**Hand-over after the visit to the bomb squad**

They need a six-wheeled bomb disposal robot with an arm and a claw, so that nobody has to walk up to a suspect parcel, pipe or car. We expect to build 30 a year.

What they asked for:

- It must lift 10 kg at 1.5 m ahead of its front tyres, and grip anything from a thin cord to a parcel 180 mm wide, including round pipe.
- It often stops beside a car, so the arm must also work to either side. A shorter reach is acceptable there.
- From stowed to full reach in one minute.
- It drives at 2.5 km/h or more, turns on the spot on asphalt, climbs 100 mm kerbs and crosses rough verges.
- Two hours of mixed work on one charge. Their chargers are for 24 V, and they charge indoors with the machine closed up.
- Stowed, it must fit a van bay 1.80 m long and 1.55 m high, antenna included, and pass an opening 0.85 m wide. The ramp takes 310 kg.
- The operator sees only pictures. He needs the road ahead and behind, the claw at work, and an overview from above. The link is radio, with a cable as a fallback.
- A stop button on the machine must work even if the controls hang. Nothing may drop when power goes.
- If it dies, two people must be able to free it and tow it away without tools.
- It works in rain, mud and spray, and is hosed down afterwards.

We are a small plate, welding and machining shop. At this volume there is no money for moulds or dies.

The designer's answer:

**What the far end of the arm demands**

The load that sizes nearly everything is 10 kg held at full reach. The arm must reach well past the front tyres, yet the whole machine must stow in 1.80 m.

I estimate 15 kg for wrist and claw and 30 kg for the boom. About the shoulder that gives 10 × 2.40 + 15 × 2.03 + 30 × 1.0, plus about 8 for the arms and mast: 92 kg·m. I design for 100 kg·m, or 980 Nm.

**Folding 2.4 m of arm over a short hull**

A telescopic boom would stow short, but its slides would work in grit and its cables would need a reel. I choose a Z-fold. Lower arms of 685 mm lean back from the shoulder, and a 1,280 mm boom comes forward over them with the claw hanging in front.

A single lower arm would have to stand beside the boom and twist. A pair straddles it instead: the boom's housing is 220 mm wide between arm faces 232 mm apart.

At full reach the lower arms point 40° upward and the boom is level. The grip centre is then 2.42 m from the turret axis, which is 1.65 m ahead of the front tyres.

**Joints that hold without power**

A gearbox of 1,100 Nm in the shoulder would put the whole load through one set of teeth. Two electric cylinders of 6 kN load the arm plates directly, and their load brakes hold when power goes. Their lever is shortest at full lift, 95 mm: 2 × 6,000 × 0.095 = 1,140 Nm against 980. Each 16 mm rod pin sees 6,000 / (2 × 201) = 15 MPa.

The elbow has one 15 kN cylinder inside the boom tube, pulling on 80 mm steel cranks. Its lever is also shortest at full reach, 44 mm, which gives 660 Nm. I estimate the need at 580 Nm. This is the tightest joint.

The boom is a 140 × 120 × 4 aluminium tube. Where the cylinder is anchored, a 4 mm plate outside each wall doubles the metal: 15,000 / (2 × 8 × 25) = 38 MPa under the pin.

Wrist pitch needs 10 kg × 0.60 m, plus its own weight: about 92 Nm. A 39:17 gear pair brings that to about 42 Nm, with losses in the teeth, at a self-locking worm motor rated 60.

**Turning the arm without breaking it**

A sealed crossed roller ring carries the turntable. The arm's moment gives about 2 × 980 / 0.178 = 11 kN on it, against 135 kN static.

A worm motor of 32 Nm drives through 90:18 teeth, so about 150 Nm are available after losses in the teeth. Across a 5° slope the arm asks 100 × 9.81 × sin 5° = 86 Nm. A worm cannot be pushed back, so a knock on the claw would reach the teeth. A slip clutch gives way at about 320 Nm, or 132 N at the claw.

**Which axle may rock**

Six wheels on a rigid frame lose the ground on a rough verge, so one axle swings by ±12°. If it were the front one, the load ahead would rest on a pivot in the middle. The front carrier is therefore bolted fast and the rear one rocks.

Loaded at full reach, the centre of mass lies 100 / 287 = 0.35 m from the turret axis. The tyres stand 0.285 m either side, so the robot tips at a little over 50° of slew. A tilt sensor and the joint angles let the controller hold full reach to 35° on the level.

With the front wheels on a kerb and 25° of slew, one front tyre carries about 180 kg. It is rated 190. That load bends the 25 mm axle at its outer bearing to about 50 MPa. The tyre's margin is too thin for an estimate, and more slew adds load. On a kerb the controller must therefore hold full reach to less than 25°, at an angle still to be set from weighed wheel loads.

**Six wheel drives that let go**

Each wheel has its own 300 W planetary motor, in line with the axle. Two fit back to back across the hull with 24 mm between them, so no right-angle boxes are needed. At 37 rpm a 410 mm tyre runs 2.9 km/h.

I estimate 58 Nm a wheel for a turn on the spot, against 60 rated, and 100 Nm on a kerb, against 120 for ten seconds.

A 10 mm cross pin with a spring clip drives each hub: 120 / 0.025 / 78.5 = 61 MPa of shear. Pull six pins by hand and the hubs run free on their axles. Four eyes on the carriers take a tow.

**A claw for cords, parcels and pipes**

Hinged jaws would squeeze a parcel out, so links keep the fingers parallel. They open to 198 mm, and a V-groove across each holds pipe. The screw pushes 3.5 kN on 26 mm cranks with 110 mm links, which leaves about 350 N a finger when nearly shut. Holding 10 kg at a friction of 0.3 needs 98 / 0.6 = 163 N. A slip ring lets the claw roll without end.

**Power, stop and cables**

Two 12 V, 45 Ah lead batteries hold 1.08 kWh. Lithium would be lighter, but 29 kg on the hull floor helps against tipping. Two hooded vents, one low and one high, air the closed hull while it charges.

The stop button breaks the line that feeds the contactor's coil and all seven brakes and enables the large motor bridges, so no controller is involved.

Cables rise through the turret bore, pass between the lower arms and enter the boom in a loop under the elbow. That loop bends back and forth more tightly than such cable likes, so it is a wearing part. So is one cable at the wrist. Their life isn't shown: a bending test must set when they are changed, or the loops must grow.

Four cameras cover both driving directions, the claw and, from a pan and tilt head on a mast, the whole scene.

**Made without moulds or dies**

Hull, carriers and boom tube are mostly laser-cut or sawn 6061 aluminium, TIG welded in jigs and then painted. Most covers are bent 5052 sheet. Arm plates are cut flat and bored, and sawn bars space them. Housings, hubs and pins are turned; the wrist base, shoulder cheeks and camera housings are milled from block. Gears are hobbed. Motors, cylinders, the slewing ring, wheels and seals are bought.

**Building and reaching it again**

The hull is welded and painted first. Wheel units are built on the bench and bolted on from outside. Then come the hull's wiring, the deck with its turret drive, the batteries, turntable, lower arms, boom, wrist, claw and mast.

The battery covers hook in at the top, are held by two latches each, and come off under the stowed arm. The claw comes off with four screws once its lead screw is run out.

**Check against the brief**

- 10 kg at 1.5 m ahead of the tyres: met by calculation, up to 1.65 m, for a load 0.2 m or more above the ground. On the ground it is missed, as the claw reaches only about 1.4 m. The boom must grow by 100 mm, which gives √(1.98² − 0.90²) + 0.54 − 0.77 = 1.53 m there. Still folded, today's boom and the longer one both strike the front carrier when the shoulder alone swings them forward, and their hanging fingers meet the front tyres when the turret turns. So the elbow must lift first. At 10° it raises today's fingertips from 0.25 m to 0.85 + 1.28 × sin 10° − 0.60 × cos 10° = 0.48 m, above the 0.41 m tyres, and those of the longer boom to 0.50 m. The controller must hold the boom at least that steep until the claw is past the tyres, which is to be tested. With the longer boom it must also keep the load within today's 2.42 m, and the elbow would need about 620 of its 660 Nm. The elbow's margin is to be tested.
- Grip to 180 mm: met, 198 mm. Cord: met, as the fingertip pads close to 2 × (38 − 34 − 4) = 0 mm. Pipe: met, by grooves 44 mm wide and 8 mm deep.
- Work to either side: met with less reach. Straight over the side I estimate 1.05 m or more from the turret axis. With the boom level and the wrist hanging there, 25 × 1.05 + 30 × 0.25 = 34 kg·m puts the centre of mass 34 / 287 = 0.12 m out, inside the tyres' 0.285 m. Across more than 8° of slope the arm must be drawn in.
- One minute to full reach: met. Shoulder 19 s, elbow 21 s and wrist 6 s make 46 s even one after another.
- 2.5 km/h: met, 2.9.
- Turning on the spot, kerbs, verges: to be tested. The turn uses nearly all the rated torque, and middle wheels can lift on a kerb.
- Two hours: to be tested. It allows 540 W on average at nominal capacity, and lead gives less at that rate.
- 24 V and closed charging: met on voltage; airflow to be tested.
- Stowed size: met, 1,590 long (1,690 with the longer boom), 730 wide and 1,376 mm high.
- 310 kg: met on paper. My overall estimate is 250 kg, but the pieces and wiring add up to about 277 kg, so I count on the higher figure.
- Pictures: met, four cameras, shown one at a time. Radio and cable: a radio and a tether socket are fitted; range to be tested.
- Stop button: met. Holding without power: met for the arm by load brakes and worms, but missed for the claw. Its lead screw locks only above a friction of about 0.09, so a well greased one may let the load go. Its motor needs a spring brake, the eighth on the stop line; the room for it and its slip ring contacts have to be worked out.
- Freeing without tools: met for the wheels, six pins come out by hand. Missed for a dead claw shut on something fixed, which needs a hand release. The pull that two people need to tow it is to be tested.
- Rain and spray: seals, glands and drains are in place; to be tested. Hosing: missed at the two battery vents, which are only splash-proof (IP44), so the jet must be kept off them. Each needs a sheet baffle that stops the jet but not the air; its room beside the tyres and the airflow have to be checked. The cylinders, key isolator and stop button are listed without a water rating, which their makers must give before release.
- 30 a year without moulds or dies: met.

The model that follows doesn't yet have the longer boom, the claw's brake, its hand release or the vent baffles. All four hold up its release to you.

design.py (build123d, millimetres) builds the pieces and their assembly, and ends with product, the parts list, where each made piece names the folder of its shop programs. Part 1 of 6:

FILE: design.py
"""Six-wheeled bomb disposal robot, with its arm stowed. x points to the claw; the origin is on the ground under the middle axle."""

from math import acos, asin, atan2, cos, degrees, dist, hypot, pi, radians, sin, sqrt, tan

from build123d import *


# ---- Threads and fits
PITCH = {3: 0.5, 4: 0.7, 5: 0.8, 6: 1, 8: 1.25, 10: 1.5, 16: 2}
CLEAR = {3: 3.4, 4: 4.5, 5: 5.5, 6: 6.6, 8: 9, 10: 11}
SLIP, RUN, TIGHT = 0.03, 0.05, 0.07  # off a located shaft, off a running shaft, onto a pressed one
SEAT, NIP = 0.01, 0.02  # k6 under a ball bearing, N7 round a pressed one
LEAD_IN, FINE = 0.5, 1.5  # chamfer; pitch of glands and ring nuts
EDGE_BREAK = 0.3  # on cut edges that a hand meets: milled on large plates, brushed on long bent sheets
DOWEL_SLOT, DOWEL_POSITION = 10, 0.02  # length of the slot for a dowel that only clocks; position zone of dowels that carry torque
KEYWAY = {6: (2, 4), 8: (3, 5.4), 16: (5, 10.3), 25: (8, 15.8)}  # DIN 6885: width and reach from the axis, by bore
NIPPLE, NIPPLE_TAP, GREASE_HOLE = 6, 8, 4.2  # DIN 71412 nipples: thread and its depth; cross holes

# ---- Wheels: z of a wheel unit runs outward from the robot's middle plane
AXLE_PITCH, TYRE_R, TRACK = 560, 205, 285
KNOBS, KNOB_ARC = 28, 8
RIM_LIP, RIM_SEAT, RIM_HALF, RIM_T = 117.5, 103, 72, 4  # 8 inch bead seat
WHEEL_PCD = 100  # four M10
HUB_Z, HUB_D, HUB_T, HUB_PILOT, HUB_NOSE, HUB_L = 257, 124, 12, 60, 44, 44
HUB_PIN, HUB_PIN_Z, HUB_PIN_BORE = (10, 50, 45.5), 291, 10.1  # ISO 2341 B: diameter, length and cross hole; 61 MPa of shear at peak torque
AXLE_SHOULDER = HUB_Z + HUB_L + 0.2  # the nut clamps its washer here, and leaves the hub free to turn
AXLE_D, AXLE_TAIL, AXLE_COLLAR, AXLE_FROM, AXLE_TO, AXLE_WASHER = 25, 24, 35, 153, 329, (40, 17, 6)
TAIL_KEY_Z, KEY_L, AXLE_THREAD = 174, 36, 16
TAIL_SEAT = (8, KEY_L, AXLE_TAIL / 2 - 4, TAIL_KEY_Z)  # DIN 6885, 60 MPa at rated torque
WHEEL_BEARING, WHEEL_BEARING_Z = (25, 52, 15), (200, 232)  # 6205
WHEEL_SEAL = (AXLE_COLLAR, 47, 7)
HOUSING_D, HOUSING_SPIGOT, HOUSING_END = 96, 104, 255
HOUSING_FLANGE, HOUSING_FLANGE_T, HOUSING_PCD, HOUSING_SCREWS = 138, 10, 122, 6
MOTOR_FACE, MOTOR_D, GEARBOX_D, OUTPUT_D, MOTOR_PCD, MOTOR_SINK = 195, 100, 82, 38, 70, 10
MOTOR_SOCKET, MOTOR_SOCKET_ANGLE = (38, 27), {"power": 10, "control": -20}  # radius and z of their mouths, on the brake's cover

# ---- Hull
HULL_X, HULL_Y, HULL_BOTTOM, SIDE_T, END_T, FLOOR_T = 430, 170, 130, 10, 15, 10
HULL_IN, FLOOR_Z = HULL_Y - SIDE_T, HULL_BOTTOM + FLOOR_T
DECK_X, DECK_Z, DECK_T, SLOPE = 160, 410, 15, 16
END_TOP = DECK_Z - (HULL_X - DECK_X) * tan(radians(SLOPE))
DECK_SCREWS = (-140, -84, -28, 28, 84, 140)
SILL_W, SILL_T, UPPER_SILL, DECK_RAIL = 30, 15, (35, 25), (20, 10)
SILL_AT = (SILL_T * tan(radians(SLOPE)) + SILL_W / 2, (HULL_X - DECK_X) / cos(radians(SLOPE)) - END_T * cos(radians(SLOPE)) - SILL_W / 2)  # along the slope: against deck and hull end
COVER_FROM, COVER_TO, COVER_T, COVER_LIP = 11, 284, 3, 23
HOOK, HOOK_LAP, HOOK_PLAY, COVER_RIB, COVER_LIFT = (15, 10), 8, 0.3, (4, 300, 10), 3  # a cover's upper edge lies under a hook; lifted by that angle, its rib clears the lower sill
GASKET_FREE, GASKET_T, GASKET_STOP = 3, 2, 10  # steel rings stop the squeeze at a third
COVER_Y, GASKET_STOP_Y = HULL_Y + 1 + COVER_T, 135
LATCH_AT, KEEPER_Z, LATCH_SCREWS = 190, -10, (-92, -104)
GUARD_W, GUARD_T, GUARD_X, GUARD_Z = 100, 4, (275, 478), 436
PLATFORM_X, PLATFORM_Y, PLATFORM_Z, PLATFORM_T = (250, 490), 125, 426, 4
BOX_X, BOX_L, BOX_W, BOX_H, BOX_T, BOX_CORNER, BOX_POST = 352, 190, 120, 62, 2, 12, (80, 45)
PANEL_HOLE, PANEL_Z = 22.3, 28  # 22 mm panel standard
COVER_GLAND, BOX_WAY, BOX_WAY_D = (115, 10), (284, 10), 26
HOOD_Z, HOOD_X, HOOD_Y, HOOD_T, HOOD_DROP, HOOD_ANGLE, HOOD_TIP = 437, 147, 265, 3, 140, 57, 215
HOOD_SEAM, HOOD_WEB, HOOD_WEB_T, HOOD_SCREW, SPACER = 0.6, (100, 130), 4, (112, DECK_Z - DECK_T / 2), (12, 6, 24)
BATTERY, BATTERY_X, BATTERY_POLE = (165, 197, 170), 285, (-55, 68)
TRAY_T, STRAP_X, STRAP_W, STRAP_T, STRAP_SCREW, PAD_T, PAD_SQUEEZE = 10, 25, 40, 2, 125, 10, 3
ISOLATOR_AT, CONTACTOR_AT, FUSE_AT, SWITCHGEAR_SCREW = (-255, 235), (-125, 95), (-250, 325), 42  # the fuses are on the left wall, right under the rear cover
CONTACTOR, FUSE_BLOCK, STUD_Y, POLE_H, SWITCHGEAR_FOOT = (52, 66, 62), (36, 70, 36), 18, 4, 5.5
BUSBAR, BUSBAR_STUDS, BUSBAR_AT = (24, 72, 22), (-30, -10, 10, 30), {"left": (-122, 322), "right": (118, 340)}  # plus and minus, with one lug to a stud
CABLE_BAR, CABLE_BAR_ROUND, CABLE_BAR_AT, HEAVY_D = (20, 4), 2, (-37, 267), 9  # the long battery leads are tied to it
CHARGE_AT, DRAIN_D, DRAIN_X = (262, 262), 7, 392
VENT_THREAD, VENT_BORE, VENTS = 40, 32, [(-312, 190), (110, 364)]  # a low inlet and a high outlet of 8 cm2, for charging to EN 62485-2
SMALL_GLAND, LARGE_GLAND, SOCKET_THREAD, SOCKET_MOUTH, PANEL_PLAY = 12, 16, 20, 6, 0.3  # metric gland threads
GLAND, GLAND_SEAL = {"Small": SMALL_GLAND, "Large": LARGE_GLAND}, 15

# ---- Boards
BOARD_T, STANDOFF_H, SHORT_STANDOFF_H, BOARD_EDGE = 1.6, 12, 8, 5
DRIVER_BOARD, BOARD, STUD_ROW, TEST_PAD_D, TEST_PAD_PITCH = (150, 130), (150, 110), -12, 3, 7.2
DRIVER_PLUGS = {"J1": (-50, -55), "J2": (50, -55), "J3": (-52, 49), "J4": (-8, 49), "J5": (36, 49), "J6": (64, -41),
                "J7": (-33, 49), "J8": (11, 49), "J9": (55, 49), "J10": (-13, STUD_ROW), "J11": (13, STUD_ROW)}
DRIVER_PADS, MAIN_PADS = {"J12": (-62, STUD_ROW), "J13": (-52, STUD_ROW), "J14": (58, STUD_ROW)}, {"J4": (-14, 26)}
SHOULDER_PLUGS = {"J1": (-50, -45), "J2": (50, -45), "J3": (44, 6), "J4": (-52, 39), "J5": (-8, 39), "J6": (40, 39)}
BOOM_PLUGS = {"J1": (-50, -45), "J2": (50, -45), "J3": (-52, 39), "J4": (-8, 39), "J5": (28, 39), "J6": (64, -31), "J7": (62, 30), "J8": (62, 8)}
MAIN_PLUGS = {"J1": (60, 6), "J2": (26, 6), "J3": (48, -9), "J5": (10, 39), "J6": (-52, 39), "J7": (62, -23), "J8": (52, -46)}
HULL_DRIVER_AT, MAIN_BOARD_AT, TURRET_DRIVER_X, BOOM_DRIVER_AT = (119, 80), (-109, -80), -103, (160, 40)

# ---- Axle carriers: the front one is bolted fast and the rear one rocks
CARRIER_X, CARRIER_Z, CARRIER_CHIN, CARRIER_BROW, SHELL_T, LID_T = (452, 635), (135, 320), 25, 35, 4, 3
CARRIER_LID_SCREWS = (495, 580)
TOW_EYE, TOW_EYE_D = (656, 240), 24  # for a shackle or a sling's hook, behind each corner wheel
ROCK_Z, ROCK_D, ROCK_BORE, ROCK_FLANGE, ROCK_PCD, ROCK_RANGE = 275, 40, 25, 86, 72, 12
ROCK_SLEEVE, ROCK_L, ROCK_SEAT, ROCK_COLLAR, ROCK_THREAD, THRUST_T = 56, 85, 46, 54, 35, 3
ROCK_NIPPLE = 52  # along the sleeve, between its bushes and under a plug in the lid
CARRIER_GAP, FOOT_W, CARRIER_FEET = CARRIER_X[0] - HULL_X, 40, [(y, z) for y in (-105, 105) for z in (175, 280)]
ROCK_SHOULDER = CARRIER_GAP + ROCK_L + THRUST_T + 0.2
ROCK_END = ROCK_SHOULDER + 16
STOP_Z, STOP_BLOCK, STOP_SCREW, BUFFER, LUG = 165, (60, 25, 20), 10, (18, 12), (20, 30, 20)
DRIVE_CAMERA_AT = (-135, 262)

# ---- Turret
RING, RING_PCD, RING_SCREWS, RING_SINK, RING_SPLIT, RING_HEAD = (115, 240, 28), (139, 217), 12, 2, 178, 8.6
RING_Z, RING_SEAT = DECK_Z - RING_SINK, RING[1] + 0.1
TURRET_MODULE, TURRET_TEETH, TURRET_GEAR_Z, TURRET_FACE, TURRET_SHAFT = 2, (90, 18), 370, 20, 16
PINION_Y = TURRET_MODULE * sum(TURRET_TEETH) / 2
DRIVE_POSTS, DRIVE_POST, DRIVE_PLATE_T, DRIVE_SCREW, DRIVE_PILOT = [(-70, 140), (70, 140), (-100, 95), (100, 95)], (16, 9, 35), 10, (36, 28), 25
DRIVE_Z = DECK_Z - DECK_T - DRIVE_POST[2] - DRIVE_PLATE_T
TABLE_Z, TABLE_T, TABLE_BORE = 442, 15, 60
TABLE_TOP = TABLE_Z + TABLE_T
TABLE_OUTLINE = [(-198, 96, 6), (-60, 175, 40), (232, 175, 18), (232, 118, 18), (120, 60, 30)]
TURRET_BOX_X, TURRET_BOX_Y, TURRET_BOX_H, TURRET_SEAM, SKIN_T = (-195, 33), 90, 119, -30, 2
TURRET_TOP_SCREWS, TURRET_END_SCREW, TURRET_TOE = (-175, -55, -10), 45, (18, 10)
TURRET_FOOT_SCREW, TURRET_BAR, TURRET_BAR_SCREW = TURRET_BOX_X[1] + 11, 15, 45
TURRET_BAR_X = TURRET_BOX_X[0] + TURRET_BAR / 2
JACK_SOCKET, BREATHER_Z, TRUNK_GLANDS = (55, 72), 100, {"Large": (5, 38), "Small": (5, 62)}
CHEEK_W, CHEEK_SCREWS, CHEEK_DOWELS, DOWEL_D = 46, (-15, 100, 195), (55, 150), 8
CHEEK_DOWEL_DEPTH, DOWEL_SLIP_D = 14, DOWEL_D + SLIP  # a dowel is bought, so its clearance is bored into the hole
CHEEK_STUD, LARGE_WASHER = (135, 472), (22, 6.6, 2)  # a screw and washer for an accessory's bracket

# ---- Lower arms: x runs from shoulder to elbow, y toward the jack
SHOULDER, ARM_L, ARM_RISE = (15, 505), 685, 30
ARM_Y, ARM_GAP, ARM_T = 148, 52, 6
ARM_IN, ARM_OUT = ARM_Y - ARM_GAP / 2 - ARM_T, ARM_Y + ARM_GAP / 2 + ARM_T
ARM_OUTLINE = [(-44, -42, 42), (-44, 44, 42), (100, 50, 200), (526, 50, 10), (622, 140, 30), (668, 140, 30), (727, 30, 40), (727, -38, 38), (530, -38, 30), (484, -70, 25), (436, -70, 30), (356, -42, 60)]
ROD_PIN, TIE = (641, 107), (466, -23)
BAR_T, BAR_END = 12, 15
LONG_BAR, SHORT_BAR = (9, 41, 4), (4, 36, 3)  # screws, their pitch, and every how many on the inner side
LONG_BARS, SHORT_BARS = [(285, 42), (245, -34)], [(618, 56), (584, -10)]
PIVOT_D, BUSH_D, BUSH_L, BUSH_FLANGE, BUSH_T = 30, 36, 10, 48, 2.75
PIVOT_CAP, TIE_CAP, ANCHOR_CAP = (64, 6), (44, 12), (32, 6)
KEEPER, KEEPER_SCREW, ROD_PIN_HEAD = (21, 24, 3), 15, 32
PIN_FLATS = {"Shoulder pin": ((0, 0), 28, 90 - ARM_RISE), "Rod pin": (ROD_PIN, 12, -90)}  # place, and reach and direction of the flat on its head
ELBOW_SCREW, ARM_SLOT, ARM_SLOT_AT = (706, 37), (26, 9), (460, -57)
SLEEVE_D, SLEEVE_SPIGOT, TIE_SLEEVE_BORE, COAT_ROOM, PIN_SHIM = 42, 36, 31, 0.2, 1
ARM_CLIP, CLIP_REACH, TRUNK_D, POWER_D, LEAD_D = (325, 30), 16, 10.5, 8, 5.5
JACK_FOOT, JACK_PIN, JACK_TAB, JACK_ROD = (195, 528), 16, 20, 22
JACK_BARREL, JACK_FROM, JACK_TO, JACK_MOTOR = (50, 60), 24, 436, 61
SHOULDER_RANGE = ELBOW_RANGE = 110
CRANK_R, CRANK_ANGLE, CRANK_T, CRANK_GAP = 80, 141, 10, 26

# ---- Boom: from the elbow's axis
BOOM_L, WRIST_Z = 1280, 40
CASE_X, CASE_Y, CASE_Z, CASE_T, BACK_T, CASE_CORNER = (-80, 412), 110, (-39, 118), 10, 6, 30
CASE_IN = CASE_Y - CASE_T
BULKHEAD_T, BULKHEAD_X, BULKHEAD_SCREWS, BACK_SCREWS = 20, (285, 402), (-20, 28, 78), (10, 95)
LID_SCREWS, FLOOR_SCREWS, BLANKING_SCREW = (-35, 100, 235, 370), (60, 215, 370), (-58, -7)
TUBE, TUBE_T, TUBE_Z, NOSE = (140, 120), 4, 28, 42
TUBE_Y, TUBE_FROM, TUBE_TOP = TUBE[0] / 2, BULKHEAD_X[0] - BULKHEAD_T / 2, TUBE_Z + TUBE[1] / 2
SCALLOP_T = 4
SCALLOP = [(414, 88), (1178, 88, 4), (1178, -46, 6), (1052, -46, 4), (1050, -80, 17), (1012, -80, 17), (1010, -46, 4), (954, -37, 4), (939, -53, 12), (924, -32, 4),
           (885, -26, 170), (782, -50, 15), (772, -81, 17), (670, -72, 400), (545, -27, 200), (414, -42)]
SCALLOP_SCREWS, SCALLOP_STAY, SCALLOP_EYE = [(566, -16), (698, -16), (776, 20), (776, 60), (490, 60), (1160, 60), (1160, -12)], (756, -58), (1031, -61)
ANCHOR, ANCHOR_D, ANCHOR_SLEEVE, STAY_D = (843, 10), 25, (30, 26), 20
ELBOW_JACK_D, ELBOW_JACK_TO, ELBOW_ROD, ELBOW_EYE = 62, 430, 25, 60
HANDLE, HANDLE_BAR, HANDLE_Z = (46, 186, 20), 16, 50
RAIL_W, RAIL_H, RAIL_PITCH, CROSS_RAIL, TOP_RAIL = 40, 16, 30, (345, 150), (668, 90)  # place and length
ANTENNA_AT, ANTENNA_H, INTERCOM_AT, LID_PAD, LID_PAD_AT = (-66, -80), 408, (95, 60), (90, 80, 10), (75, -10)
RADIO, RADIO_AT, RADIO_SCREW = (100, 64, 26), (-12, 62), 56
BOOM_GLANDS = {"Large": (12, -64), "Small": (12, -88)}
WRIST_SOCKETS = {"Wrist socket": (SOCKET_THREAD, (1085, 26)), "Camera socket": (LARGE_GLAND, (1100, 60))}  # thread and place on the left wall
PARTITION_Y, PARTITION_FOOT, PARTITION_SCREWS, CROSS_WAY, AERIAL_WAY = 29.5, (30, 240, 20), (50, 225), (210, -5), (-60, 100)
DUCT, DUCT_T, DUCT_L, DUCT_Z, DUCT_SCREWS = 30, 3, 700, 60, (490, 776)
DUCT_Y, DUCT_BORE = TUBE_Y - TUBE_T - DUCT / 2, DUCT - 2 * DUCT_T
DUCT_BUSH = (22, 28, 1.5, 8)  # bore, flange, its thickness, stem
BOOM_DRAIN, BACK_STUD = (150, 75), (-55, 82)

# ---- Wrist pitch drive, from the pitch axis: a worm gear motor rides on the pinion's shaft, and a rubber bush takes its torque
PITCH_BEARING, PINION_BEARING, PITCH_BEARING_Y, PITCH_COLLAR = (25, 47, 12), (20, 42, 12), TUBE_Y - 2, 30  # 6005 and 6004
PITCH_MODULE, PITCH_TEETH, PITCH_GEAR_Y, PITCH_HUB_D, PITCH_HUB_Y, PITCH_SET_Y = 2, (39, 17), (40, 64), 44, 17, 28  # 165 MPa at the pinion's root with the payload held level
PINION_X = -PITCH_MODULE * sum(PITCH_TEETH) / 2
PITCH_SEATS = {"Pitch bearing": (0, PITCH_BEARING[1], "wrist"), "Pinion bearing": (PINION_X, PINION_BEARING[1], "pitch pinion")}
PITCH_FLANGE, PITCH_FLANGE_T, PITCH_SINK, PITCH_SCREWS = (-86, 38), 12, 4.5, [(x, z) for x in (-78, -28, 28) for z in (-30, 30)]
WORM_OFFSET, WORM_Y, WORM_HALF, WORM_OUTPUT, TORQUE_PIN, TORQUE_PIN_D = 40, -28, 36, 39, (-156, 10), 12
PINION_SEAT, PITCH_SEAT, PITCH_KEY_L = (6, 50, PINION_BEARING[0] / 2 - 3.5, WORM_Y), (8, 94, PITCH_BEARING[0] / 2 - 4, 16), 45  # DIN 6885; the gear's key is laid in beside it and slid home
NOSE_EAR, NOSE_SCREWS = 26, [(s * (TUBE_Y + PITCH_FLANGE_T / 2), z) for s in (-1, 1) for z in (-15, 15)]

# ---- Wrist: from the pitch axis, hanging down
WRIST_Y, WRIST_T, WRIST_RANGE, SHAFT_FLANGE, SHAFT_PCD = 84, 8, 150, 64, 48
WRIST_OUTLINE = [(-104, 32, 20), (-40, 72, 15), (8, 62, 15), (102, -12, 10), (102, -88, 8), (75, -102, 8), (75, -190, 20), (58, -322, 12), (-62, -322, 12), (-108, -98, 30)]
WRIST_BAR, WRIST_ROOF, WRIST_FRONT, WRIST_BACK, WRIST_KNEE = 15, -96, 70, -102, -188
ROOF_BAR_Z = WRIST_ROOF - SKIN_T - WRIST_BAR / 2
WRIST_BARS = [(-74, ROOF_BAR_Z + SKIN_T), (36, ROOF_BAR_Z), (-57, -217), (49, -202), (85, -64)]
WRIST_COVER_SCREW, ROOF_SCREW, ROOF_LAP, CLAW_CAMERA_Z = 50, 55, 24, -140
GLAND_BLOCK, GLAND_BLOCK_AT, GLAND_WINDOW, GLAND_SINK, WRIST_GLANDS = (74, 52, SPACER[2]), (37, -168), (50, 34), 15, {"Large": 25, "Small": 49}  # on the left cheek
GLAND_BLOCK_SCREWS, GUARD_SCREWS, GUARD_POSTS = [(6, -168), (68, -168)], [(6, -188), (68, -148)], [(86, -84), (-85, -75)]
LOOP_Y, GUARD_Y, GUARD_KNEE, GUARD_RAMP = WRIST_Y + WRIST_T + SPACER[2] / 2, WRIST_Y + WRIST_T + SPACER[2] + LID_T, (-82, -200), 20
BASE_X, BASE_Z, BASE_H, BASE_SCREW = 54, -322, 50, 30
BASE_TOP = BASE_Z + BASE_H
POST_AT, POST_BODY, POST_COLLAR, POST_NOSE, POST_THREAD = (-40, 70), (26, 42), (30, 50), (14, 70), 10  # diameters, and how far down each reaches
ROLL_BEARING, ROLL_SEAL, ROLL_SEAT_Z, RETAINER_PCD, RETAINER_T = (50, 65, 7), (55, 68, 8), -310, 78, 3  # 6810
ROLL_MODULE, ROLL_TEETH, ROLL_GEAR_Z, ROLL_FACE, ROLL_GEAR_H, ROLL_HUB = 1.5, (57, 19), -265, 12, 29, 66
ROLL_MOTOR_Y = ROLL_MODULE * sum(ROLL_TEETH) / 2
SHELF_T, SHELF_POSTS = 6, [(x, y) for x in (-36, 36) for y in (-62, 62)]
SHELF_TOP = BASE_TOP + SPACER[2] + SHELF_T
PLANET_D, PLANET_L, PLANET_PILOT, PLANET_PCD, PLANET_SHAFT = 42, 120, 25, 35, 8
PALM_Z, SPINDLE_Z, SPINDLE_FLANGE, SPINDLE_FLANGE_T, SPINDLE_FLOOR, PALM_SCREW = -354, -344, 100, 20, 8, 41
TOOL_PILOT, TOOL_PILOT_H, TOOL_PLAY, TOOL_SCREW, TOOL_DOWEL = 50, 6, 0.08, (20, 36), 38  # the tool flange: a pilot that goes on by hand, four M6 and a dowel
ROLL_KEY_SEAT, ROLL_KEYWAY = (5, 22, ROLL_BEARING[0] / 2 - 1.9, BASE_TOP + 15.5), (5, ROLL_BEARING[0] / 2 + 1.2)  # DIN 6885-3
GRIP_MOTOR_TOP, GRIP_SENSOR = SPINDLE_Z + SPINDLE_FLOOR + PLANET_L, (28, 6)
SLIP_RING_Z, SLIP_RING_SCREW, BRACKET_Y, BRACKET_T, BRACKET_SCREW, CUP_H = -172, 17, -48, 3, (12, -66), 36

# ---- Claw: x across the fingers, y up the wrist
PALM_T, LINK_T, LINK_L, LINK_R, LINK_GAP, CLAW_PIN = 25, 10, 110, 9, 0.3, 8
DRIVE_PIVOT, IDLE_OFFSET, CLAW_CRANK, CLAW_SWING = (44, -398), (-26, -40), 26, 61
FINGER_FACE, FINGER_L, FINGER_PAD = 34, 132, (20, 4)
VEE_AT, VEE_HALF, VEE_ANGLE = 88, 22, 20  # a groove across each finger holds pipes square
VEE_DEPTH = VEE_HALF * tan(radians(VEE_ANGLE))
LINK_SHUT = degrees(asin((FINGER_FACE + FINGER_PAD[1] - DRIVE_PIVOT[0]) / LINK_L))
CROSSHEAD, LEAD_SCREW_D, LEAD_SCREW_L, LEAD = (58, 20), 12, 84, 3
GRIP_STROKE = 2 * CLAW_CRANK * sin(radians(CLAW_SWING / 2))
CLAW_HALF, CLAW_BORE = PALM_T / 2 + LINK_GAP + LINK_T, CLAW_PIN + 0.1

# ---- Camera mast: heights from the elbow's axis
MAST, MAST_T, MAST_Y, MAST_Z, MAST_BOLTS = 35, 3, -92, (-55, 252), (-2, 102)
MAST_WAY, MAST_WAY_D, MAST_OUTLET = (-87, 53), 18, 205  # the mast's plugs pass these holes
MAST_PLATE, NECK_D, NECK_H, NECK_PCD = (96, 76, 8), 88, 16, 60
MAST_TAIL, MAST_GUSSET, MAST_SCREWS, TWIN_WAY, WEEP_D = (-54, 26), (24, 70, 4), (160, 190), 4, 3.4
PAN_SEAL, TILT_SEAL, PAN_BORE, TILT_BORE, PAN_WEEP, HEAD_WEEP = (20, 28, 4), (8, 12, 3), 12, 7, (48, -20), (40, 10)
PAN_BOX, PAN_SHIFT, PAN_WALL, PAN_LID_T, PAN_SCREW = (128, 110, 33), -6, 3, 5, (56, 47)
PAN_Z = MAST_Z[1] + MAST_PLATE[2] + NECK_H
PAN_FLOOR, PAN_TOP = PAN_Z + PAN_WALL, PAN_Z + PAN_BOX[2]
PAN_BEARING, PAN_MODULE, PAN_TEETH, PAN_GEAR_Z, PAN_FACE, PAN_INLET = (20, 32, 7), 1, 30, 303, 5, (-50, -10)  # 6804
PAN_MOTOR_Y = PAN_MODULE * PAN_TEETH
WORM_BOX, WORM_END, WORM_L, WORM_SHAFT, WORM_HOLES = (46, 32, 21), 15, 54, 6, [(9, 9), (-24, -9)]
YOKE_Z, YOKE_FOOT, YOKE_T, YOKE_SCREW = 322, (40, 66, 13), 6, 11
TILT_AT, TILT_PIVOT = (88, 374), 10
YOKE_OUTLINE = [(-20, YOKE_Z, 2), (-20, 358, 12), (32, 396, 15), (103, 396, 12), (103, 359, 12), (52, 359, 10), (20, 336, 6), (20, YOKE_Z, 2)]
HEAD_X, HEAD_Y, HEAD_Z, HEAD_WALL, VISOR_TO, VISOR_T, LENS_THREAD = (-42, 68), 32, 30, 4, 104, 4, 20
HEAD_FRONT, LENS_NECK, LENS_PEG = 8, 13, 19  # the peg under the camera's neck keeps it upright
VISOR_SCREWS = [(-34, -24), (-34, 24), (64, -24), (64, 24)]

# ---- What holds the wiring
THIN_D, WHEEL_BUNDLE, AXLE_BUNDLE, TIE_MOUNT, JACK_LEAD, ISOLATOR_STUD = 4, 12, 17, (20, 6), (85, 12, 43), (24, -30)
GROMMET, YOKE_GROMMET, ROTOR_GROMMET, WALL_GROMMET, YOKE_WAY = (4.2, 9, 3), (4.5, 9, YOKE_T), (9.5, 14, 6), (8, 25, SKIN_T), (6, 352)  # bore, hole, wall
HULL_TIES = {"front corner": (340, 275, AXLE_BUNDLE), "front board": (235, 275, AXLE_BUNDLE), "rear corner": (-340, 275, AXLE_BUNDLE), "rear side": (-180, 288, AXLE_BUNDLE),
             "middle side": (-70, 290, AXLE_BUNDLE), "rear board": (60, 290, AXLE_BUNDLE), "stop": (-150, 350, LEAD_D)}  # on the right wall
CHARGE_TIES, CHARGE_TIE_Z, CARRIER_TIE_Z, MAST_TIE = (-160, -70, 70, 190), 268, 295, (200, 102)
CABLE_BAR_TIES = {"link": -72, "main minus": -48, "right plus": 0, "left plus": 134}

UP, DOWN, AHEAD, BACK, LEFT, RIGHT = (0, 0, 1), (0, 0, -1), (1, 0, 0), (-1, 0, 0), (0, 1, 0), (0, -1, 0)
STANDING, HANGING = (Align.CENTER, Align.CENTER, Align.MIN), (Align.CENTER, Align.CENTER, Align.MAX)
BOTH = (-1, 1)


# ======== Sketches and features that many pieces share

def polar(r, angle, about=(0, 0)):
    return (about[0] + r * cos(radians(angle)), about[1] + r * sin(radians(angle)))


def circle_of(d, count, z=0, start=45):
    return [(*polar(d / 2, start + 360 * k / count), z) for k in range(count)]


def corners(x, y, z=0, about=(0, 0)):
    return [(about[0] + i * x, about[1] + j * y, z) for i in BOTH for j in BOTH]


def aim(point, way):
    """A place at the point, with its z along the way."""
    return Location(Plane(point, x_dir=LEFT if abs(way[1]) < 0.5 else AHEAD, z_dir=way))


def outline(points, plane=Plane.XY, bevel=False):
    """A polygon. A corner's third number is its radius, or its chamfer."""
    with BuildSketch() as sketch:
        area = sum(a[0] * b[1] - a[1] * b[0] for a, b in zip(points, [*points[1:], points[0]]))
        Polygon(*[p[:2] for p in points][::1 if area > 0 else -1], align=None)
        for x, y, size in (p for p in points if len(p) == 3):
            (chamfer if bevel else fillet)(sketch.vertices().sort_by_distance((x, y, 0))[0], size)
    return plane * sketch.sketch


def half_section(points):
    """The section of a turned piece, from corners (diameter, z) or (diameter, z, chamfer)."""
    return outline([(p[0] / 2, *p[1:]) for p in points], Plane.XZ, bevel=True)


def folded(points, t, plane=Plane.XZ, r=None):
    """The section of a bent sheet. The metal lies to the right of the line through the points; r is the inner radius."""
    r = r or 1.5 * t
    ways = [atan2(b[1] - a[1], b[0] - a[0]) for a, b in zip(points, points[1:])]
    near, far = [], []
    for (x, y), before, after in zip(points, [ways[0], *ways], [*ways, ways[-1]]):
        turn = (after - before + pi) % (2 * pi) - pi
        reach, way = t / cos(turn / 2), before + turn / 2
        radii = [(), ()] if abs(turn) < 1e-9 else [(r,), (r + t,)] if turn > 0 else [(r + t,), (r,)]
        near.append((x, y, *radii[0]))
        far.append((x + reach * sin(way), y - reach * cos(way), *radii[1]))
    return outline(near + far[::-1], plane)


def break_outline(sheet, t, size):
    """Chamfers the cut outline of the open part, a bent sheet of that thickness, on both faces."""
    rims = [edge for face in sheet.faces() if 2 * face.area > t * face.outer_wire().length for edge in face.outer_wire().edges()]
    if size:
        chamfer([edge for edge in rims if rims.count(edge) == 1], size)


def lever(*eyes):
    """Round eyes (x, y, radius), each joined to the next by tangents."""
    with BuildSketch() as sketch:
        for x, y, r in eyes:
            with Locations((x, y)):
                Circle(r)
        for a, b in zip(eyes, eyes[1:]):
            way, lean = degrees(atan2(b[1] - a[1], b[0] - a[0])), degrees(acos((a[2] - b[2]) / dist(a[:2], b[:2])))
            Polygon(polar(a[2], way - lean, a), polar(b[2], way - lean, b), polar(b[2], way + lean, b), polar(a[2], way + lean, a), align=None)
    return sketch.sketch


def gear_teeth(module, teeth, z):
    """An involute spur gear of 20 degrees, with a tooth on +x and a backlash of a tenth of the module."""
    pitch = module * teeth / 2
    base, root, tip = pitch * cos(radians(20)), pitch - 1.25 * module, pitch + module
    involute = lambda r: tan(acos(min(base / r, 1))) - acos(min(base / r, 1))
    half = lambda r: degrees((pi / 2 - 0.1) / teeth + involute(pitch) - involute(r))
    foot = max(base, root)
    radii = [foot + (tip - foot) * k / 4 for k in range(5)]
    with BuildLine() as tooth:
        for flank in BOTH:
            Spline(*[polar(r, flank * half(r)) for r in radii])
            if root < foot:
                Line(polar(root, flank * half(foot)), polar(foot, flank * half(foot)))
        CenterArc((0, 0), tip, -half(tip), 2 * half(tip))
        CenterArc((0, 0), root, half(foot), 360 / teeth - 2 * half(foot))
    with BuildSketch(Plane.XY.offset(z)) as sketch:
        make_face([edge.rotate(Axis.Z, 360 * k / teeth) for k in range(teeth) for edge in tooth.edges()])
    return sketch.sketch


def holes(d, points):
    """Round holes in the open sketch."""
    with Locations(*[p[:2] for p in points]):
        Circle(d / 2, mode=Mode.SUBTRACT)


def drill(d, depth, points, way=UP):
    """Holes in the open part; their mouths lie at the points and look along the way."""
    with Locations(*[aim(p, way) for p in points]):
        Cylinder(d / 2, depth, align=HANGING, mode=Mode.SUBTRACT)


def tap(d, depth, points, way=UP):
    """Blind threads, drilled two pitches deeper."""
    drill(d, depth, points, way)
    drill(round(d - PITCH[d], 1), depth + 2 * PITCH[d], points, way)


def grease_way(depth, point, way):
    drill(NIPPLE, NIPPLE_TAP, [point], way)
    drill(NIPPLE - PITCH[NIPPLE], depth, [point], way)


def countersink(d, points, way=UP):
    """Seats for ISO 10642 heads."""
    with Locations(*[aim(p, way) for p in points]):
        Cone(d / 2, 1.12 * d, 0.62 * d, align=HANGING, mode=Mode.SUBTRACT)


def boss(d, height, points, way=UP):
    with Locations(*[aim(p, way) for p in points]):
        Cylinder(d / 2, height, align=STANDING)


def block(x, y, z, mode=Mode.ADD):
    """A box between two values on each axis."""
    with Locations((sum(x) / 2, sum(y) / 2, sum(z) / 2)):
        Box(abs(x[1] - x[0]), abs(y[1] - y[0]), abs(z[1] - z[0]), mode=mode)


def span(half):
    return (-half, half)


def keyseat(width, length, floor, z):
    """A round-ended seat along z, whose floor looks toward +x."""
    with BuildSketch(Plane((floor, 0, z), x_dir=UP, z_dir=AHEAD)) as sketch:
        SlotOverall(length, width)
    return sketch.sketch


def keyed_bore(d, length, at=(0, 0)):
    width, reach = KEYWAY[d]
    drill(d, length, [(*at, length)])
    block((at[0], at[0] + reach), (at[1] - width / 2, at[1] + width / 2), (0, length), Mode.SUBTRACT)


def board_holes(size):
    between_studs = [(0, STUD_ROW, 0)] if size == DRIVER_BOARD else []
    return [(i * (size[0] / 2 - BOARD_EDGE), j * (size[1] / 2 - BOARD_EDGE), 0) for i in (-1, 0, 1) for j in BOTH] + between_studs


def sleeve(outer, inner, length):
    with BuildPart() as part:
        with BuildSketch():
            Circle(outer / 2)
            Circle(inner / 2, mode=Mode.SUBTRACT)
        extrude(amount=length)
    return part.part


# ======== Frames and the places that follow from the sizes

def upright(side, inner, t):
    """Stands a plate drawn in the side view on the left (1) or right (-1), with its inner face that far from the middle."""
    return Pos(0, inner + t if side > 0 else -inner, 0) * Rot(90, 0, 0)


def across(x):
    """Stands a plate drawn in the front view, with its underside at x."""
    return Location(Plane.YZ.offset(x))


def between(foot, tip, y=0):
    """The frame of a jack whose pins lie at two points of the side view."""
    return Location(Plane((foot[0], y, foot[1]), x_dir=LEFT, z_dir=(tip[0] - foot[0], 0, tip[1] - foot[1])))


def spot(frame, point):
    return tuple((frame * Pos(*point)).position)


def heading(frame, way):
    return tuple((frame * Pos(*way)).position - frame.position)


def cover_top(x):
    return DECK_Z - (x - DECK_X) * tan(radians(SLOPE)) + (GASKET_T + COVER_T) / cos(radians(SLOPE))


def rod_pin_at(lift):
    return polar(hypot(*ROD_PIN), 180 - ARM_RISE - degrees(atan2(ROD_PIN[1], ROD_PIN[0])) - lift, SHOULDER)


ELBOW = polar(ARM_L, 180 - ARM_RISE, SHOULDER)
CRANK_PIN = polar(CRANK_R, 180 - ARM_RISE - CRANK_ANGLE, (ARM_L, 0))
JACK_OUT, JACK_IN = (dist(JACK_FOOT, rod_pin_at(lift)) for lift in (0, SHOULDER_RANGE))
ELBOW_OUT, ELBOW_IN = (dist(ANCHOR, polar(CRANK_R, CRANK_ANGLE - lift)) for lift in (0, ELBOW_RANGE))
CLAW_CRANK_PIN = polar(CLAW_CRANK, 180 - CLAW_SWING / 2 - LINK_SHUT)

ENDS = {"front": Location(), "rear": Rot(0, 0, 180)}
SIDES = {"right": -1, "left": 1}
ON_SLOPE = Pos(DECK_X, 0, DECK_Z) * Rot(0, SLOPE, 0)
ON_ARM = Location(Plane((SHOULDER[0], 0, SHOULDER[1]), x_dir=(-cos(radians(ARM_RISE)), 0, sin(radians(ARM_RISE))), z_dir=LEFT))
ON_BOOM = Pos(ELBOW[0], 0, ELBOW[1])
ON_WRIST = ON_BOOM * Pos(BOOM_L, 0, WRIST_Z)
ON_CLAW = ON_WRIST * across(0)
ON_MAST = ON_BOOM * Pos(CASE_X[1] + MAST / 2, MAST_Y, 0)
ON_HEAD = ON_MAST * Pos(TILT_AT[0], 0, TILT_AT[1])
TILT_MOTOR = Location(Plane((0, HEAD_WALL - HEAD_Y, 0), x_dir=BACK, z_dir=RIGHT))
ON_JACK = {side: between(JACK_FOOT, rod_pin_at(0), s * ARM_Y) * Rot(0, 0, 90 + 90 * s) for side, s in SIDES.items()}
ON_ELBOW_JACK = ON_BOOM * between(ANCHOR, polar(CRANK_R, CRANK_ANGLE))
ON_SPINDLE = ON_WRIST * Rot(0, 0, 90)
ON_FUSES = Location(Plane((FUSE_AT[0], HULL_IN, FUSE_AT[1]), x_dir=UP, z_dir=RIGHT))
ON_BUSBAR = {side: Location(Plane((x, SIDES[side] * HULL_IN, z), x_dir=UP, z_dir=(0, -SIDES[side], 0))) for side, (x, z) in BUSBAR_AT.items()}
ON_BOX = ENDS["rear"] * Pos(BOX_X, 0, PLATFORM_Z)
ON_ISOLATOR = Location(Plane((ISOLATOR_AT[0], HULL_IN, ISOLATOR_AT[1]), x_dir=BACK, z_dir=LEFT))
BOOM_BOARDS = {side: aim((BOOM_DRIVER_AT[0], s * CASE_IN, BOOM_DRIVER_AT[1]), (0, -s, 0)) * Rot(0, 0, 90 - 90 * s) for side, s in SIDES.items()}
HULL_BOARDS = {"right": (Pos(HULL_DRIVER_AT[0], -HULL_DRIVER_AT[1], FLOOR_Z) * Rot(0, 0, -90), DRIVER_BOARD),
               "left": (Pos(*HULL_DRIVER_AT, FLOOR_Z) * Rot(0, 0, -90), DRIVER_BOARD),
               "main": (Pos(*MAIN_BOARD_AT, FLOOR_Z) * Rot(0, 0, 90), BOARD)}


# ======== Wheel units

def make_bearing_housing():
    shoulder = WHEEL_BEARING_Z[1] + WHEEL_BEARING[2]
    with BuildPart() as part:
        revolve(half_section([(GEARBOX_D + 1, HULL_Y - 8, LEAD_IN), (HOUSING_SPIGOT - 0.1, HULL_Y - 8, 1), (HOUSING_SPIGOT - 0.1, HULL_Y), (HOUSING_FLANGE, HULL_Y, LEAD_IN),
                              (HOUSING_FLANGE, HULL_Y + HOUSING_FLANGE_T, 1), (HOUSING_D, HULL_Y + HOUSING_FLANGE_T), (HOUSING_D, HOUSING_END, 2), (WHEEL_SEAL[1], HOUSING_END, LEAD_IN), (WHEEL_SEAL[1], shoulder),
                              (WHEEL_BEARING[1], shoulder), (WHEEL_BEARING[1], MOTOR_FACE, 1), (GEARBOX_D + 1, MOTOR_FACE)]), Axis.Z)
        drill(CLEAR[6], HOUSING_FLANGE_T, circle_of(HOUSING_PCD, HOUSING_SCREWS, HULL_Y, 0), DOWN)
        drill(CLEAR[6], HOUSING_END - MOTOR_FACE, circle_of(MOTOR_PCD, 4, HOUSING_END, 0))
        drill(11, MOTOR_SINK, circle_of(MOTOR_PCD, 4, HOUSING_END, 0))
    return part.part


def make_bearing_spacer():
    return sleeve(WHEEL_BEARING[1] - 0.2, 45, WHEEL_BEARING_Z[1] - WHEEL_BEARING_Z[0] - WHEEL_BEARING[2])


def make_stub_axle():
    inner, outer, end = WHEEL_BEARING_Z[0], WHEEL_BEARING_Z[1] + WHEEL_BEARING[2], AXLE_SHOULDER
    with BuildPart() as part:
        revolve(half_section([(0, AXLE_FROM), (AXLE_TAIL - SLIP, AXLE_FROM, 1), (AXLE_TAIL - SLIP, MOTOR_FACE), (AXLE_D + SEAT, MOTOR_FACE + 1),
                              (AXLE_D + SEAT, inner - 1.3), (23.9, inner - 1.3), (23.9, inner), (AXLE_D + SEAT, inner),  # DIN 471 groove
                              (AXLE_D + SEAT, outer), (AXLE_COLLAR, outer, LEAD_IN), (AXLE_COLLAR, HUB_Z, LEAD_IN), (AXLE_D - RUN, HUB_Z), (AXLE_D - RUN, end, LEAD_IN),
                              (13, end), (13, end + 4), (AXLE_THREAD, end + 4), (AXLE_THREAD, AXLE_TO, 1.5), (0, AXLE_TO)]), Axis.Z)
        extrude(keyseat(*TAIL_SEAT), 5, mode=Mode.SUBTRACT)
        drill(HUB_PIN_BORE, AXLE_D, [(AXLE_D / 2, 0, HUB_PIN_Z)], AHEAD)
    return part.part


def make_wheel_hub():
    """Driven by a cross pin. With the pin pulled it runs free on its greased axle, and a dead robot can be pushed or towed."""
    pilot = HUB_T + RIM_T + 1
    with BuildPart() as part:
        revolve(half_section([(AXLE_D, 0, LEAD_IN), (HUB_D, 0, 1), (HUB_D, HUB_T, 1), (HUB_PILOT, HUB_T), (HUB_PILOT, pilot, 1), (HUB_NOSE, pilot), (HUB_NOSE, HUB_L, 1),
                              (AXLE_D, HUB_L, LEAD_IN)]), Axis.Z)
        drill(10, HUB_T, circle_of(WHEEL_PCD, 4, HUB_T))
        drill(HUB_PIN_BORE, HUB_NOSE, [(HUB_NOSE / 2, 0, HUB_PIN_Z - HUB_Z)], AHEAD)
    return part.part


# ======== Hull

def wheel_mount(x):
    holes(HOUSING_SPIGOT, [(x, TYRE_R)])
    holes(6, [(x + u, TYRE_R + v) for u, v, _ in circle_of(HOUSING_PCD, HOUSING_SCREWS, start=0)])


def hull_side(fittings):
    half = [(DECK_X, DECK_Z - DECK_T), (DECK_X, DECK_Z), (HULL_X, END_TOP), (HULL_X, HULL_BOTTOM)]
    with BuildPart() as part:
        with BuildSketch():
            add(outline(half + [(-x, z) for x, z in half[::-1]]))
            wheel_mount(0)
            holes(4, [spot(end * ON_SLOPE, (LATCH_AT, 0, z))[::2] for end in ENDS.values() for z in LATCH_SCREWS])
            if fittings:
                holes(PANEL_HOLE, [ISOLATOR_AT, CHARGE_AT])
                holes(VENT_THREAD + PANEL_PLAY, VENTS)
        extrude(amount=SIDE_T)
        if fittings:
            tap(4, 6, [(x + s * SWITCHGEAR_SCREW, z, SIDE_T) for x, z in (FUSE_AT, BUSBAR_AT["left"]) for s in BOTH])
        else:
            x, z = BUSBAR_AT["right"]
            tap(4, 6, [(x + s * SWITCHGEAR_SCREW, z, 0) for s in BOTH], DOWN)
        tap(5, 12, [(x, DECK_Z - DECK_T, SIDE_T / 2) for x in DECK_SCREWS], LEFT)
    return part.part


def make_right_hull_side():
    return hull_side(fittings=False)


def make_left_hull_side():
    return hull_side(fittings=True)


def rock_mount(bore):
    holes(bore, [(0, ROCK_Z)])
    holes(CLEAR[8], [(u, ROCK_Z + v) for u, v, _ in circle_of(ROCK_PCD, 4)])


def hull_end(rocking):
    with BuildPart() as part:
        with BuildSketch():
            with Locations((0, (HULL_BOTTOM + END_TOP) / 2)):
                Rectangle(2 * HULL_IN, END_TOP - HULL_BOTTOM)
            if rocking:
                rock_mount(ROCK_D)
                holes(CLEAR[6], [(s * STOP_SCREW, STOP_Z) for s in BOTH])
            else:
                holes(ROCK_D, [(0, ROCK_Z)])
                holes(CLEAR[10], CARRIER_FEET)
        extrude(amount=END_T)
    return part.part


def make_front_hull_end():
    return hull_end(rocking=False)


def make_rear_hull_end():
    return hull_end(rocking=True)


def make_hull_floor():
    with BuildPart() as part:
        Box(2 * (HULL_X - END_T), 2 * HULL_IN, FLOOR_T, align=STANDING)
        tap(3, 6.5, [(*spot(place, p)[:2], FLOOR_T) for place, size in HULL_BOARDS.values() for p in board_holes(size)])
        tap(4, 6, [(CONTACTOR_AT[0], CONTACTOR_AT[1] + s * SWITCHGEAR_SCREW, FLOOR_T) for s in BOTH])
        drill(SMALL_GLAND, FLOOR_T, [(s * DRAIN_X, 0, FLOOR_T) for s in BOTH])
    return part.part


def make_deck_rail():
    """The land on which the deck's edge is bedded."""
    with BuildPart() as part:
        Box(DECK_RAIL[0], 2 * HULL_IN, DECK_RAIL[1], align=HANGING)
    return part.part


def make_cable_bar():
    with BuildPart() as part:
        with BuildSketch():
            Rectangle(CABLE_BAR[0], 2 * HULL_IN)
            with Locations(*[(0, y + s * 7.5) for y in CABLE_BAR_TIES.values() for s in BOTH]):
                SlotOverall(10, 6, mode=Mode.SUBTRACT)
        extrude(amount=-CABLE_BAR[1])
        fillet(part.faces().sort_by(Axis.Z)[-1].outer_wire().edges().filter_by(Axis.Y), CABLE_BAR_ROUND)
    return part.part


def upper_sill_section():
    width, height = UPPER_SILL
    return [(0, 0), (0, -height), (width, -height), (width, -width * tan(radians(SLOPE)))]


def make_upper_sill():
    with BuildPart() as part:
        extrude(outline(upper_sill_section(), Plane.XZ), HULL_IN, both=True)
    return part.part


def hook_rebate():
    with BuildSketch(Plane.XY.offset(GASKET_T + COVER_T + HOOK_PLAY)) as floor:
        with Locations((COVER_FROM - HOOK_PLAY, 0)):
            Rectangle(HOOK[0], 2 * HULL_Y, align=(Align.MIN, Align.CENTER))
    return floor.sketch


def make_cover_hook():
    lip = COVER_FROM + HOOK_LAP
    with BuildPart() as part:
        block((lip - HOOK[0], lip), span(HULL_IN), (0, HOOK[1]))
        extrude(hook_rebate(), -HOOK[1], mode=Mode.SUBTRACT)
    return part.part


def make_lower_sill():
    with BuildPart() as part:
        Box(SILL_W, 2 * HULL_IN, SILL_T, align=HANGING)
    return part.part


def make_battery_tray():
    with BuildPart() as part:
        with BuildSketch():
            RectangleRounded(BATTERY[0] + 25, 2 * STRAP_SCREW + 36, 10)
            RectangleRounded(BATTERY[0] + 1.5, BATTERY[1] + 1.5, 5, mode=Mode.SUBTRACT)
            holes(6, [(STRAP_X, s * STRAP_SCREW) for s in BOTH])
        extrude(amount=TRAY_T)
    return part.part

def make_battery_strap():
    leg, top, toe = BATTERY[1] / 2 + 9 + STRAP_T, BATTERY[2] + PAD_T - PAD_SQUEEZE + STRAP_T - TRAY_T, STRAP_SCREW + 12
    with BuildPart() as part:
        extrude(folded([(-toe, STRAP_T), (-leg, STRAP_T), (-leg, top), (leg, top), (leg, STRAP_T), (toe, STRAP_T)], STRAP_T, Plane.YZ), STRAP_W / 2, both=True)
        drill(CLEAR[6], STRAP_T, [(0, s * STRAP_SCREW, STRAP_T) for s in BOTH])
    return part.part


def make_battery_pad():
    with BuildPart() as part:
        Box(STRAP_W, BATTERY[1] - 17, PAD_T, align=STANDING)
    return part.part


def gasket_stops(z):
    return [(x, s * GASKET_STOP_Y, z) for x in ((COVER_FROM + SILL_AT[0] + SILL_W / 2) / 2, SILL_AT[1] - 2) for s in BOTH]


def make_cover_gasket():
    upper, lower = COVER_FROM + 0.5, SILL_AT[1] + SILL_W / 2 - 4
    with BuildPart() as part:
        with BuildSketch():
            with Locations(((upper + lower) / 2, 0)):
                RectangleRounded(lower - upper, 2 * HULL_Y - 8, 2)
            with Locations((sum(SILL_AT) / 2, 0)):
                RectangleRounded(SILL_AT[1] - SILL_AT[0] - SILL_W, 2 * HULL_IN - 4, 8, mode=Mode.SUBTRACT)
            holes(GASKET_STOP + 0.2, gasket_stops(0))
        extrude(amount=GASKET_FREE)
    return part.part


def cover(cable_way):
    top = GASKET_T + COVER_T
    with BuildPart() as part:
        extrude(folded([(-COVER_Y, top - COVER_LIP), (-COVER_Y, top), (COVER_Y, top), (COVER_Y, top - COVER_LIP)], COVER_T, Plane.YZ.offset(COVER_FROM)), COVER_TO - COVER_FROM)
        if cable_way:
            drill(SMALL_GLAND + PANEL_PLAY, COVER_T, [(*COVER_GLAND, top)])
    return part.part


def make_front_cover():
    return cover(cable_way=False)


def make_rear_cover():
    return cover(cable_way=True)


def make_cover_rib():
    """It drops in behind the lower sill, and keeps the cover in its hook."""
    with BuildPart() as part:
        Box(*COVER_RIB, align=HANGING)
    return part.part


def make_latch_keeper():
    with BuildPart() as part:
        revolve(half_section([(0, 0), (10, 0), (10, 8), (15, 8), (15, 11, 1), (0, 11)]), Axis.Z)
    return part.part


def make_guard():
    heel, nose = GUARD_X
    toe, lean = HULL_X - 3, 40
    with BuildPart() as part:
        extrude(folded([(heel, cover_top(heel)), (heel + (GUARD_Z - cover_top(heel)) * tan(radians(SLOPE)), GUARD_Z), (nose, GUARD_Z),
                        (nose, cover_top(toe) + (nose - toe) * tan(radians(lean))), (toe, cover_top(toe))], GUARD_T, r=14), GUARD_W / 2, both=True)
    return part.part


def make_rear_platform():
    front, back = PLATFORM_X
    with BuildPart() as part:
        extrude(folded([(-PLATFORM_Y, END_TOP), (-PLATFORM_Y, PLATFORM_Z), (PLATFORM_Y, PLATFORM_Z), (PLATFORM_Y, END_TOP)], PLATFORM_T, Plane.YZ.offset(front)), back - front)
        extrude(outline([(front, cover_top(front)), (HULL_X, cover_top(HULL_X)), (HULL_X + 12, PLATFORM_Z - 60), (back, PLATFORM_Z - 45), (back, END_TOP), (front, END_TOP)], Plane.XZ),
                HULL_Y, both=True, mode=Mode.SUBTRACT)
        drill(CLEAR[6], PLATFORM_T, corners(*BOX_POST, PLATFORM_Z, (BOX_X, 0)))
        drill(BOX_WAY_D, PLATFORM_T, [(*BOX_WAY, PLATFORM_Z)])
    return part.part


def make_rear_box():
    """Three walls. The top and the fourth wall lie on their edges, and are welded all round."""
    x, y, height = BOX_L / 2, BOX_W / 2, BOX_H - BOX_T
    with BuildPart() as part:
        extrude(folded([(-x, BOX_T - y), (-x, y), (x, y), (x, BOX_T - y)], BOX_T, Plane.XY, r=BOX_CORNER - BOX_T), height)
        fillet(part.edges().filter_by(Axis.X).group_by(Axis.Y)[0].group_by(Axis.Z)[-1], 1.5 * BOX_T)
        drill(PANEL_HOLE, BOX_T, [(x, 0, PANEL_Z)], AHEAD)
    return part.part


def make_rear_box_top():
    x, y = BOX_L / 2, BOX_W / 2
    with BuildPart() as part:
        extrude(folded([(-y, 0), (-y, BOX_H), (y, BOX_H)], BOX_T, Plane.YZ), x, both=True)
        fillet(part.edges().filter_by(Axis.Z).group_by(Axis.Y)[-1], BOX_CORNER)
        drill(CLEAR[6], BOX_T, corners(*BOX_POST, BOX_H))
        drill(PANEL_HOLE, BOX_T, [(0, -y, PANEL_Z)], RIGHT)
    return part.part


def make_deck():
    with BuildPart() as part:
        with BuildSketch():
            Rectangle(2 * DECK_X - 1, 2 * COVER_Y)
            holes(RING_SPLIT + 14, [(0, 0)])
            holes(8, circle_of(RING_PCD[1], RING_SCREWS))
            holes(CLEAR[8], DRIVE_POSTS)
            holes(CLEAR[5], [(x, s * (HULL_Y - SIDE_T / 2)) for x in DECK_SCREWS for s in BOTH])
        extrude(amount=DECK_T)
        drill(RING_SEAT, RING_SINK, [(0, 0, DECK_T)])
        for s in BOTH:
            tap(6, 14, [(k * HOOD_SCREW[0], s * COVER_Y, DECK_T / 2) for k in BOTH], (0, s, 0))
    return part.part


def make_hood(edge_break=EDGE_BREAK):
    """One of two halves, which slide out sideways from under the turntable."""
    tip = polar(HOOD_DROP, -HOOD_ANGLE, (HOOD_X, 0))
    notch = COVER_Y + 2
    with BuildPart() as part:
        extrude(folded([(-tip[0], tip[1]), (-HOOD_X, 0), (HOOD_X, 0), tip], HOOD_T, Plane.XZ.offset(-HOOD_Y)), HOOD_Y - HOOD_SEAM / 2)
        for s, end in zip((1, -1), ENDS.values()):
            wing = Plane(end * Pos(HOOD_X, 0, 0) * Rot(0, HOOD_ANGLE, 0))
            extrude(outline([(27, -notch, 3), (27, notch, 3), (HOOD_DROP, notch), (HOOD_DROP, -notch)], wing), -HOOD_T, mode=Mode.SUBTRACT)
            extrude(outline([(20, s * HOOD_Y), (HOOD_DROP, s * HOOD_Y), (HOOD_DROP, s * HOOD_TIP)], wing), -HOOD_T, mode=Mode.SUBTRACT)
        drill(RING[1] + 3, HOOD_T, [(0, 0, 0)])
        break_outline(part, HOOD_T, edge_break)
    return part.part


def make_hood_web():
    """Carries a half of the hood on the deck's edge. Its arch clears the middle tyre on the way out."""
    (inner, outer), top, foot, arch = HOOD_WEB, HOOD_Z - HOOD_T, DECK_Z - DECK_T - 2, DECK_Z + 6
    half = [(inner, arch, 6), (inner, foot, 4), (outer, foot, 4), (outer, top)]
    with BuildPart() as part:
        with BuildSketch():
            add(outline(half + [(-p[0], *p[1:]) for p in half[::-1]]))
            holes(CLEAR[6], [(s * HOOD_SCREW[0], HOOD_SCREW[1]) for s in BOTH])
        extrude(amount=HOOD_WEB_T)
    return part.part


def make_spacer():
    return sleeve(*SPACER)


# ======== Axle carriers

def make_carrier_side():
    (back, front), (low, high), (x, z) = CARRIER_X, CARRIER_Z, TOW_EYE
    lug = [(front, z - 35, 6), (x + TOW_EYE_D, z - 20, 18), (x + TOW_EYE_D, z + 20, 18), (front, z + 35, 6)]
    with BuildPart() as part:
        with BuildSketch():
            add(outline([(back, low), (front - CARRIER_CHIN, low, 10), (front, low + CARRIER_CHIN, 10), *lug, (front, high - CARRIER_BROW), (front - CARRIER_BROW, high, 6), (back, high)]))
            holes(TOW_EYE_D, [TOW_EYE])
            wheel_mount(AXLE_PITCH)
        extrude(amount=SIDE_T)
        tap(5, 11, [(x, high, SIDE_T / 2) for x in CARRIER_LID_SCREWS], LEFT)
    return part.part


def make_carrier_back():
    with BuildPart() as part:
        with BuildSketch():
            with Locations((0, sum(CARRIER_Z) / 2)):
                Rectangle(2 * HULL_IN, CARRIER_Z[1] - CARRIER_Z[0])
            rock_mount(ROCK_SLEEVE)
        extrude(amount=END_T)
    return part.part


def make_carrier_shell():
    (back, front), (low, high) = CARRIER_X, CARRIER_Z
    with BuildPart() as part:
        extrude(folded([(front, high - CARRIER_BROW), (front, low + CARRIER_CHIN), (front - CARRIER_CHIN, low), (back + END_T, low)], SHELL_T), HULL_IN, both=True)
        drill(PANEL_HOLE, SHELL_T, [(front, *DRIVE_CAMERA_AT)], AHEAD)
        drill(DRAIN_D, SHELL_T, [(back + 2 * END_T, 0, low)], DOWN)
    return part.part


def carrier_lid_screws():
    return [(x, s * (HULL_Y - SIDE_T / 2), CARRIER_Z[1] + LID_T) for x in CARRIER_LID_SCREWS for s in BOTH]


def make_carrier_lid(edge_break=EDGE_BREAK):
    (back, front), high = CARRIER_X, CARRIER_Z[1]
    with BuildPart() as part:
        extrude(folded([(front, high - CARRIER_BROW), (front - CARRIER_BROW, high), (back, high)], LID_T), HULL_Y + 2, both=True)
        drill(CLEAR[5], LID_T, carrier_lid_screws())
        drill(WALL_GROMMET[1], LID_T, [(back + ROCK_NIPPLE, 0, high + LID_T)])
        break_outline(part, LID_T, edge_break)
    return part.part


def make_carrier_foot():
    with BuildPart() as part:
        Box(FOOT_W, FOOT_W, CARRIER_GAP, align=STANDING)
        drill(10, CARRIER_GAP, [(0, 0, CARRIER_GAP)])
    return part.part


def make_cable_collar():
    """Centres the front carrier on the hull, and takes its cables across."""
    flange = CARRIER_GAP - 12
    with BuildPart() as part:
        revolve(half_section([(ROCK_BORE, -10, 1), (ROCK_D - RUN, -10, 1), (ROCK_D - RUN, flange), (ROCK_FLANGE, flange, 1), (ROCK_FLANGE, CARRIER_GAP, LEAD_IN),
                              (ROCK_SLEEVE - RUN, CARRIER_GAP), (ROCK_SLEEVE - RUN, CARRIER_GAP + END_T, 1), (ROCK_BORE, CARRIER_GAP + END_T, 1)]), Axis.Z)
        drill(8, 12, circle_of(ROCK_PCD, 4, CARRIER_GAP))
    return part.part


def make_rocking_pin():
    thrust = CARRIER_GAP - THRUST_T
    with BuildPart() as part:
        revolve(half_section([(ROCK_BORE, -10, 1), (ROCK_D - RUN, -10, 1), (ROCK_D - RUN, 0), (ROCK_FLANGE, 0, LEAD_IN), (ROCK_FLANGE, 12, 1), (ROCK_COLLAR, 12), (ROCK_COLLAR, thrust, LEAD_IN),
                              (ROCK_D - RUN, thrust), (ROCK_D - RUN, ROCK_SHOULDER, LEAD_IN), (ROCK_THREAD - 2.4, ROCK_SHOULDER), (ROCK_THREAD - 2.4, ROCK_SHOULDER + 2.5),
                              (ROCK_THREAD, ROCK_SHOULDER + 2.5), (ROCK_THREAD, ROCK_END, 1), (ROCK_BORE, ROCK_END, 1)]), Axis.Z)
        drill(8, 12, circle_of(ROCK_PCD, 4), DOWN)
    return part.part
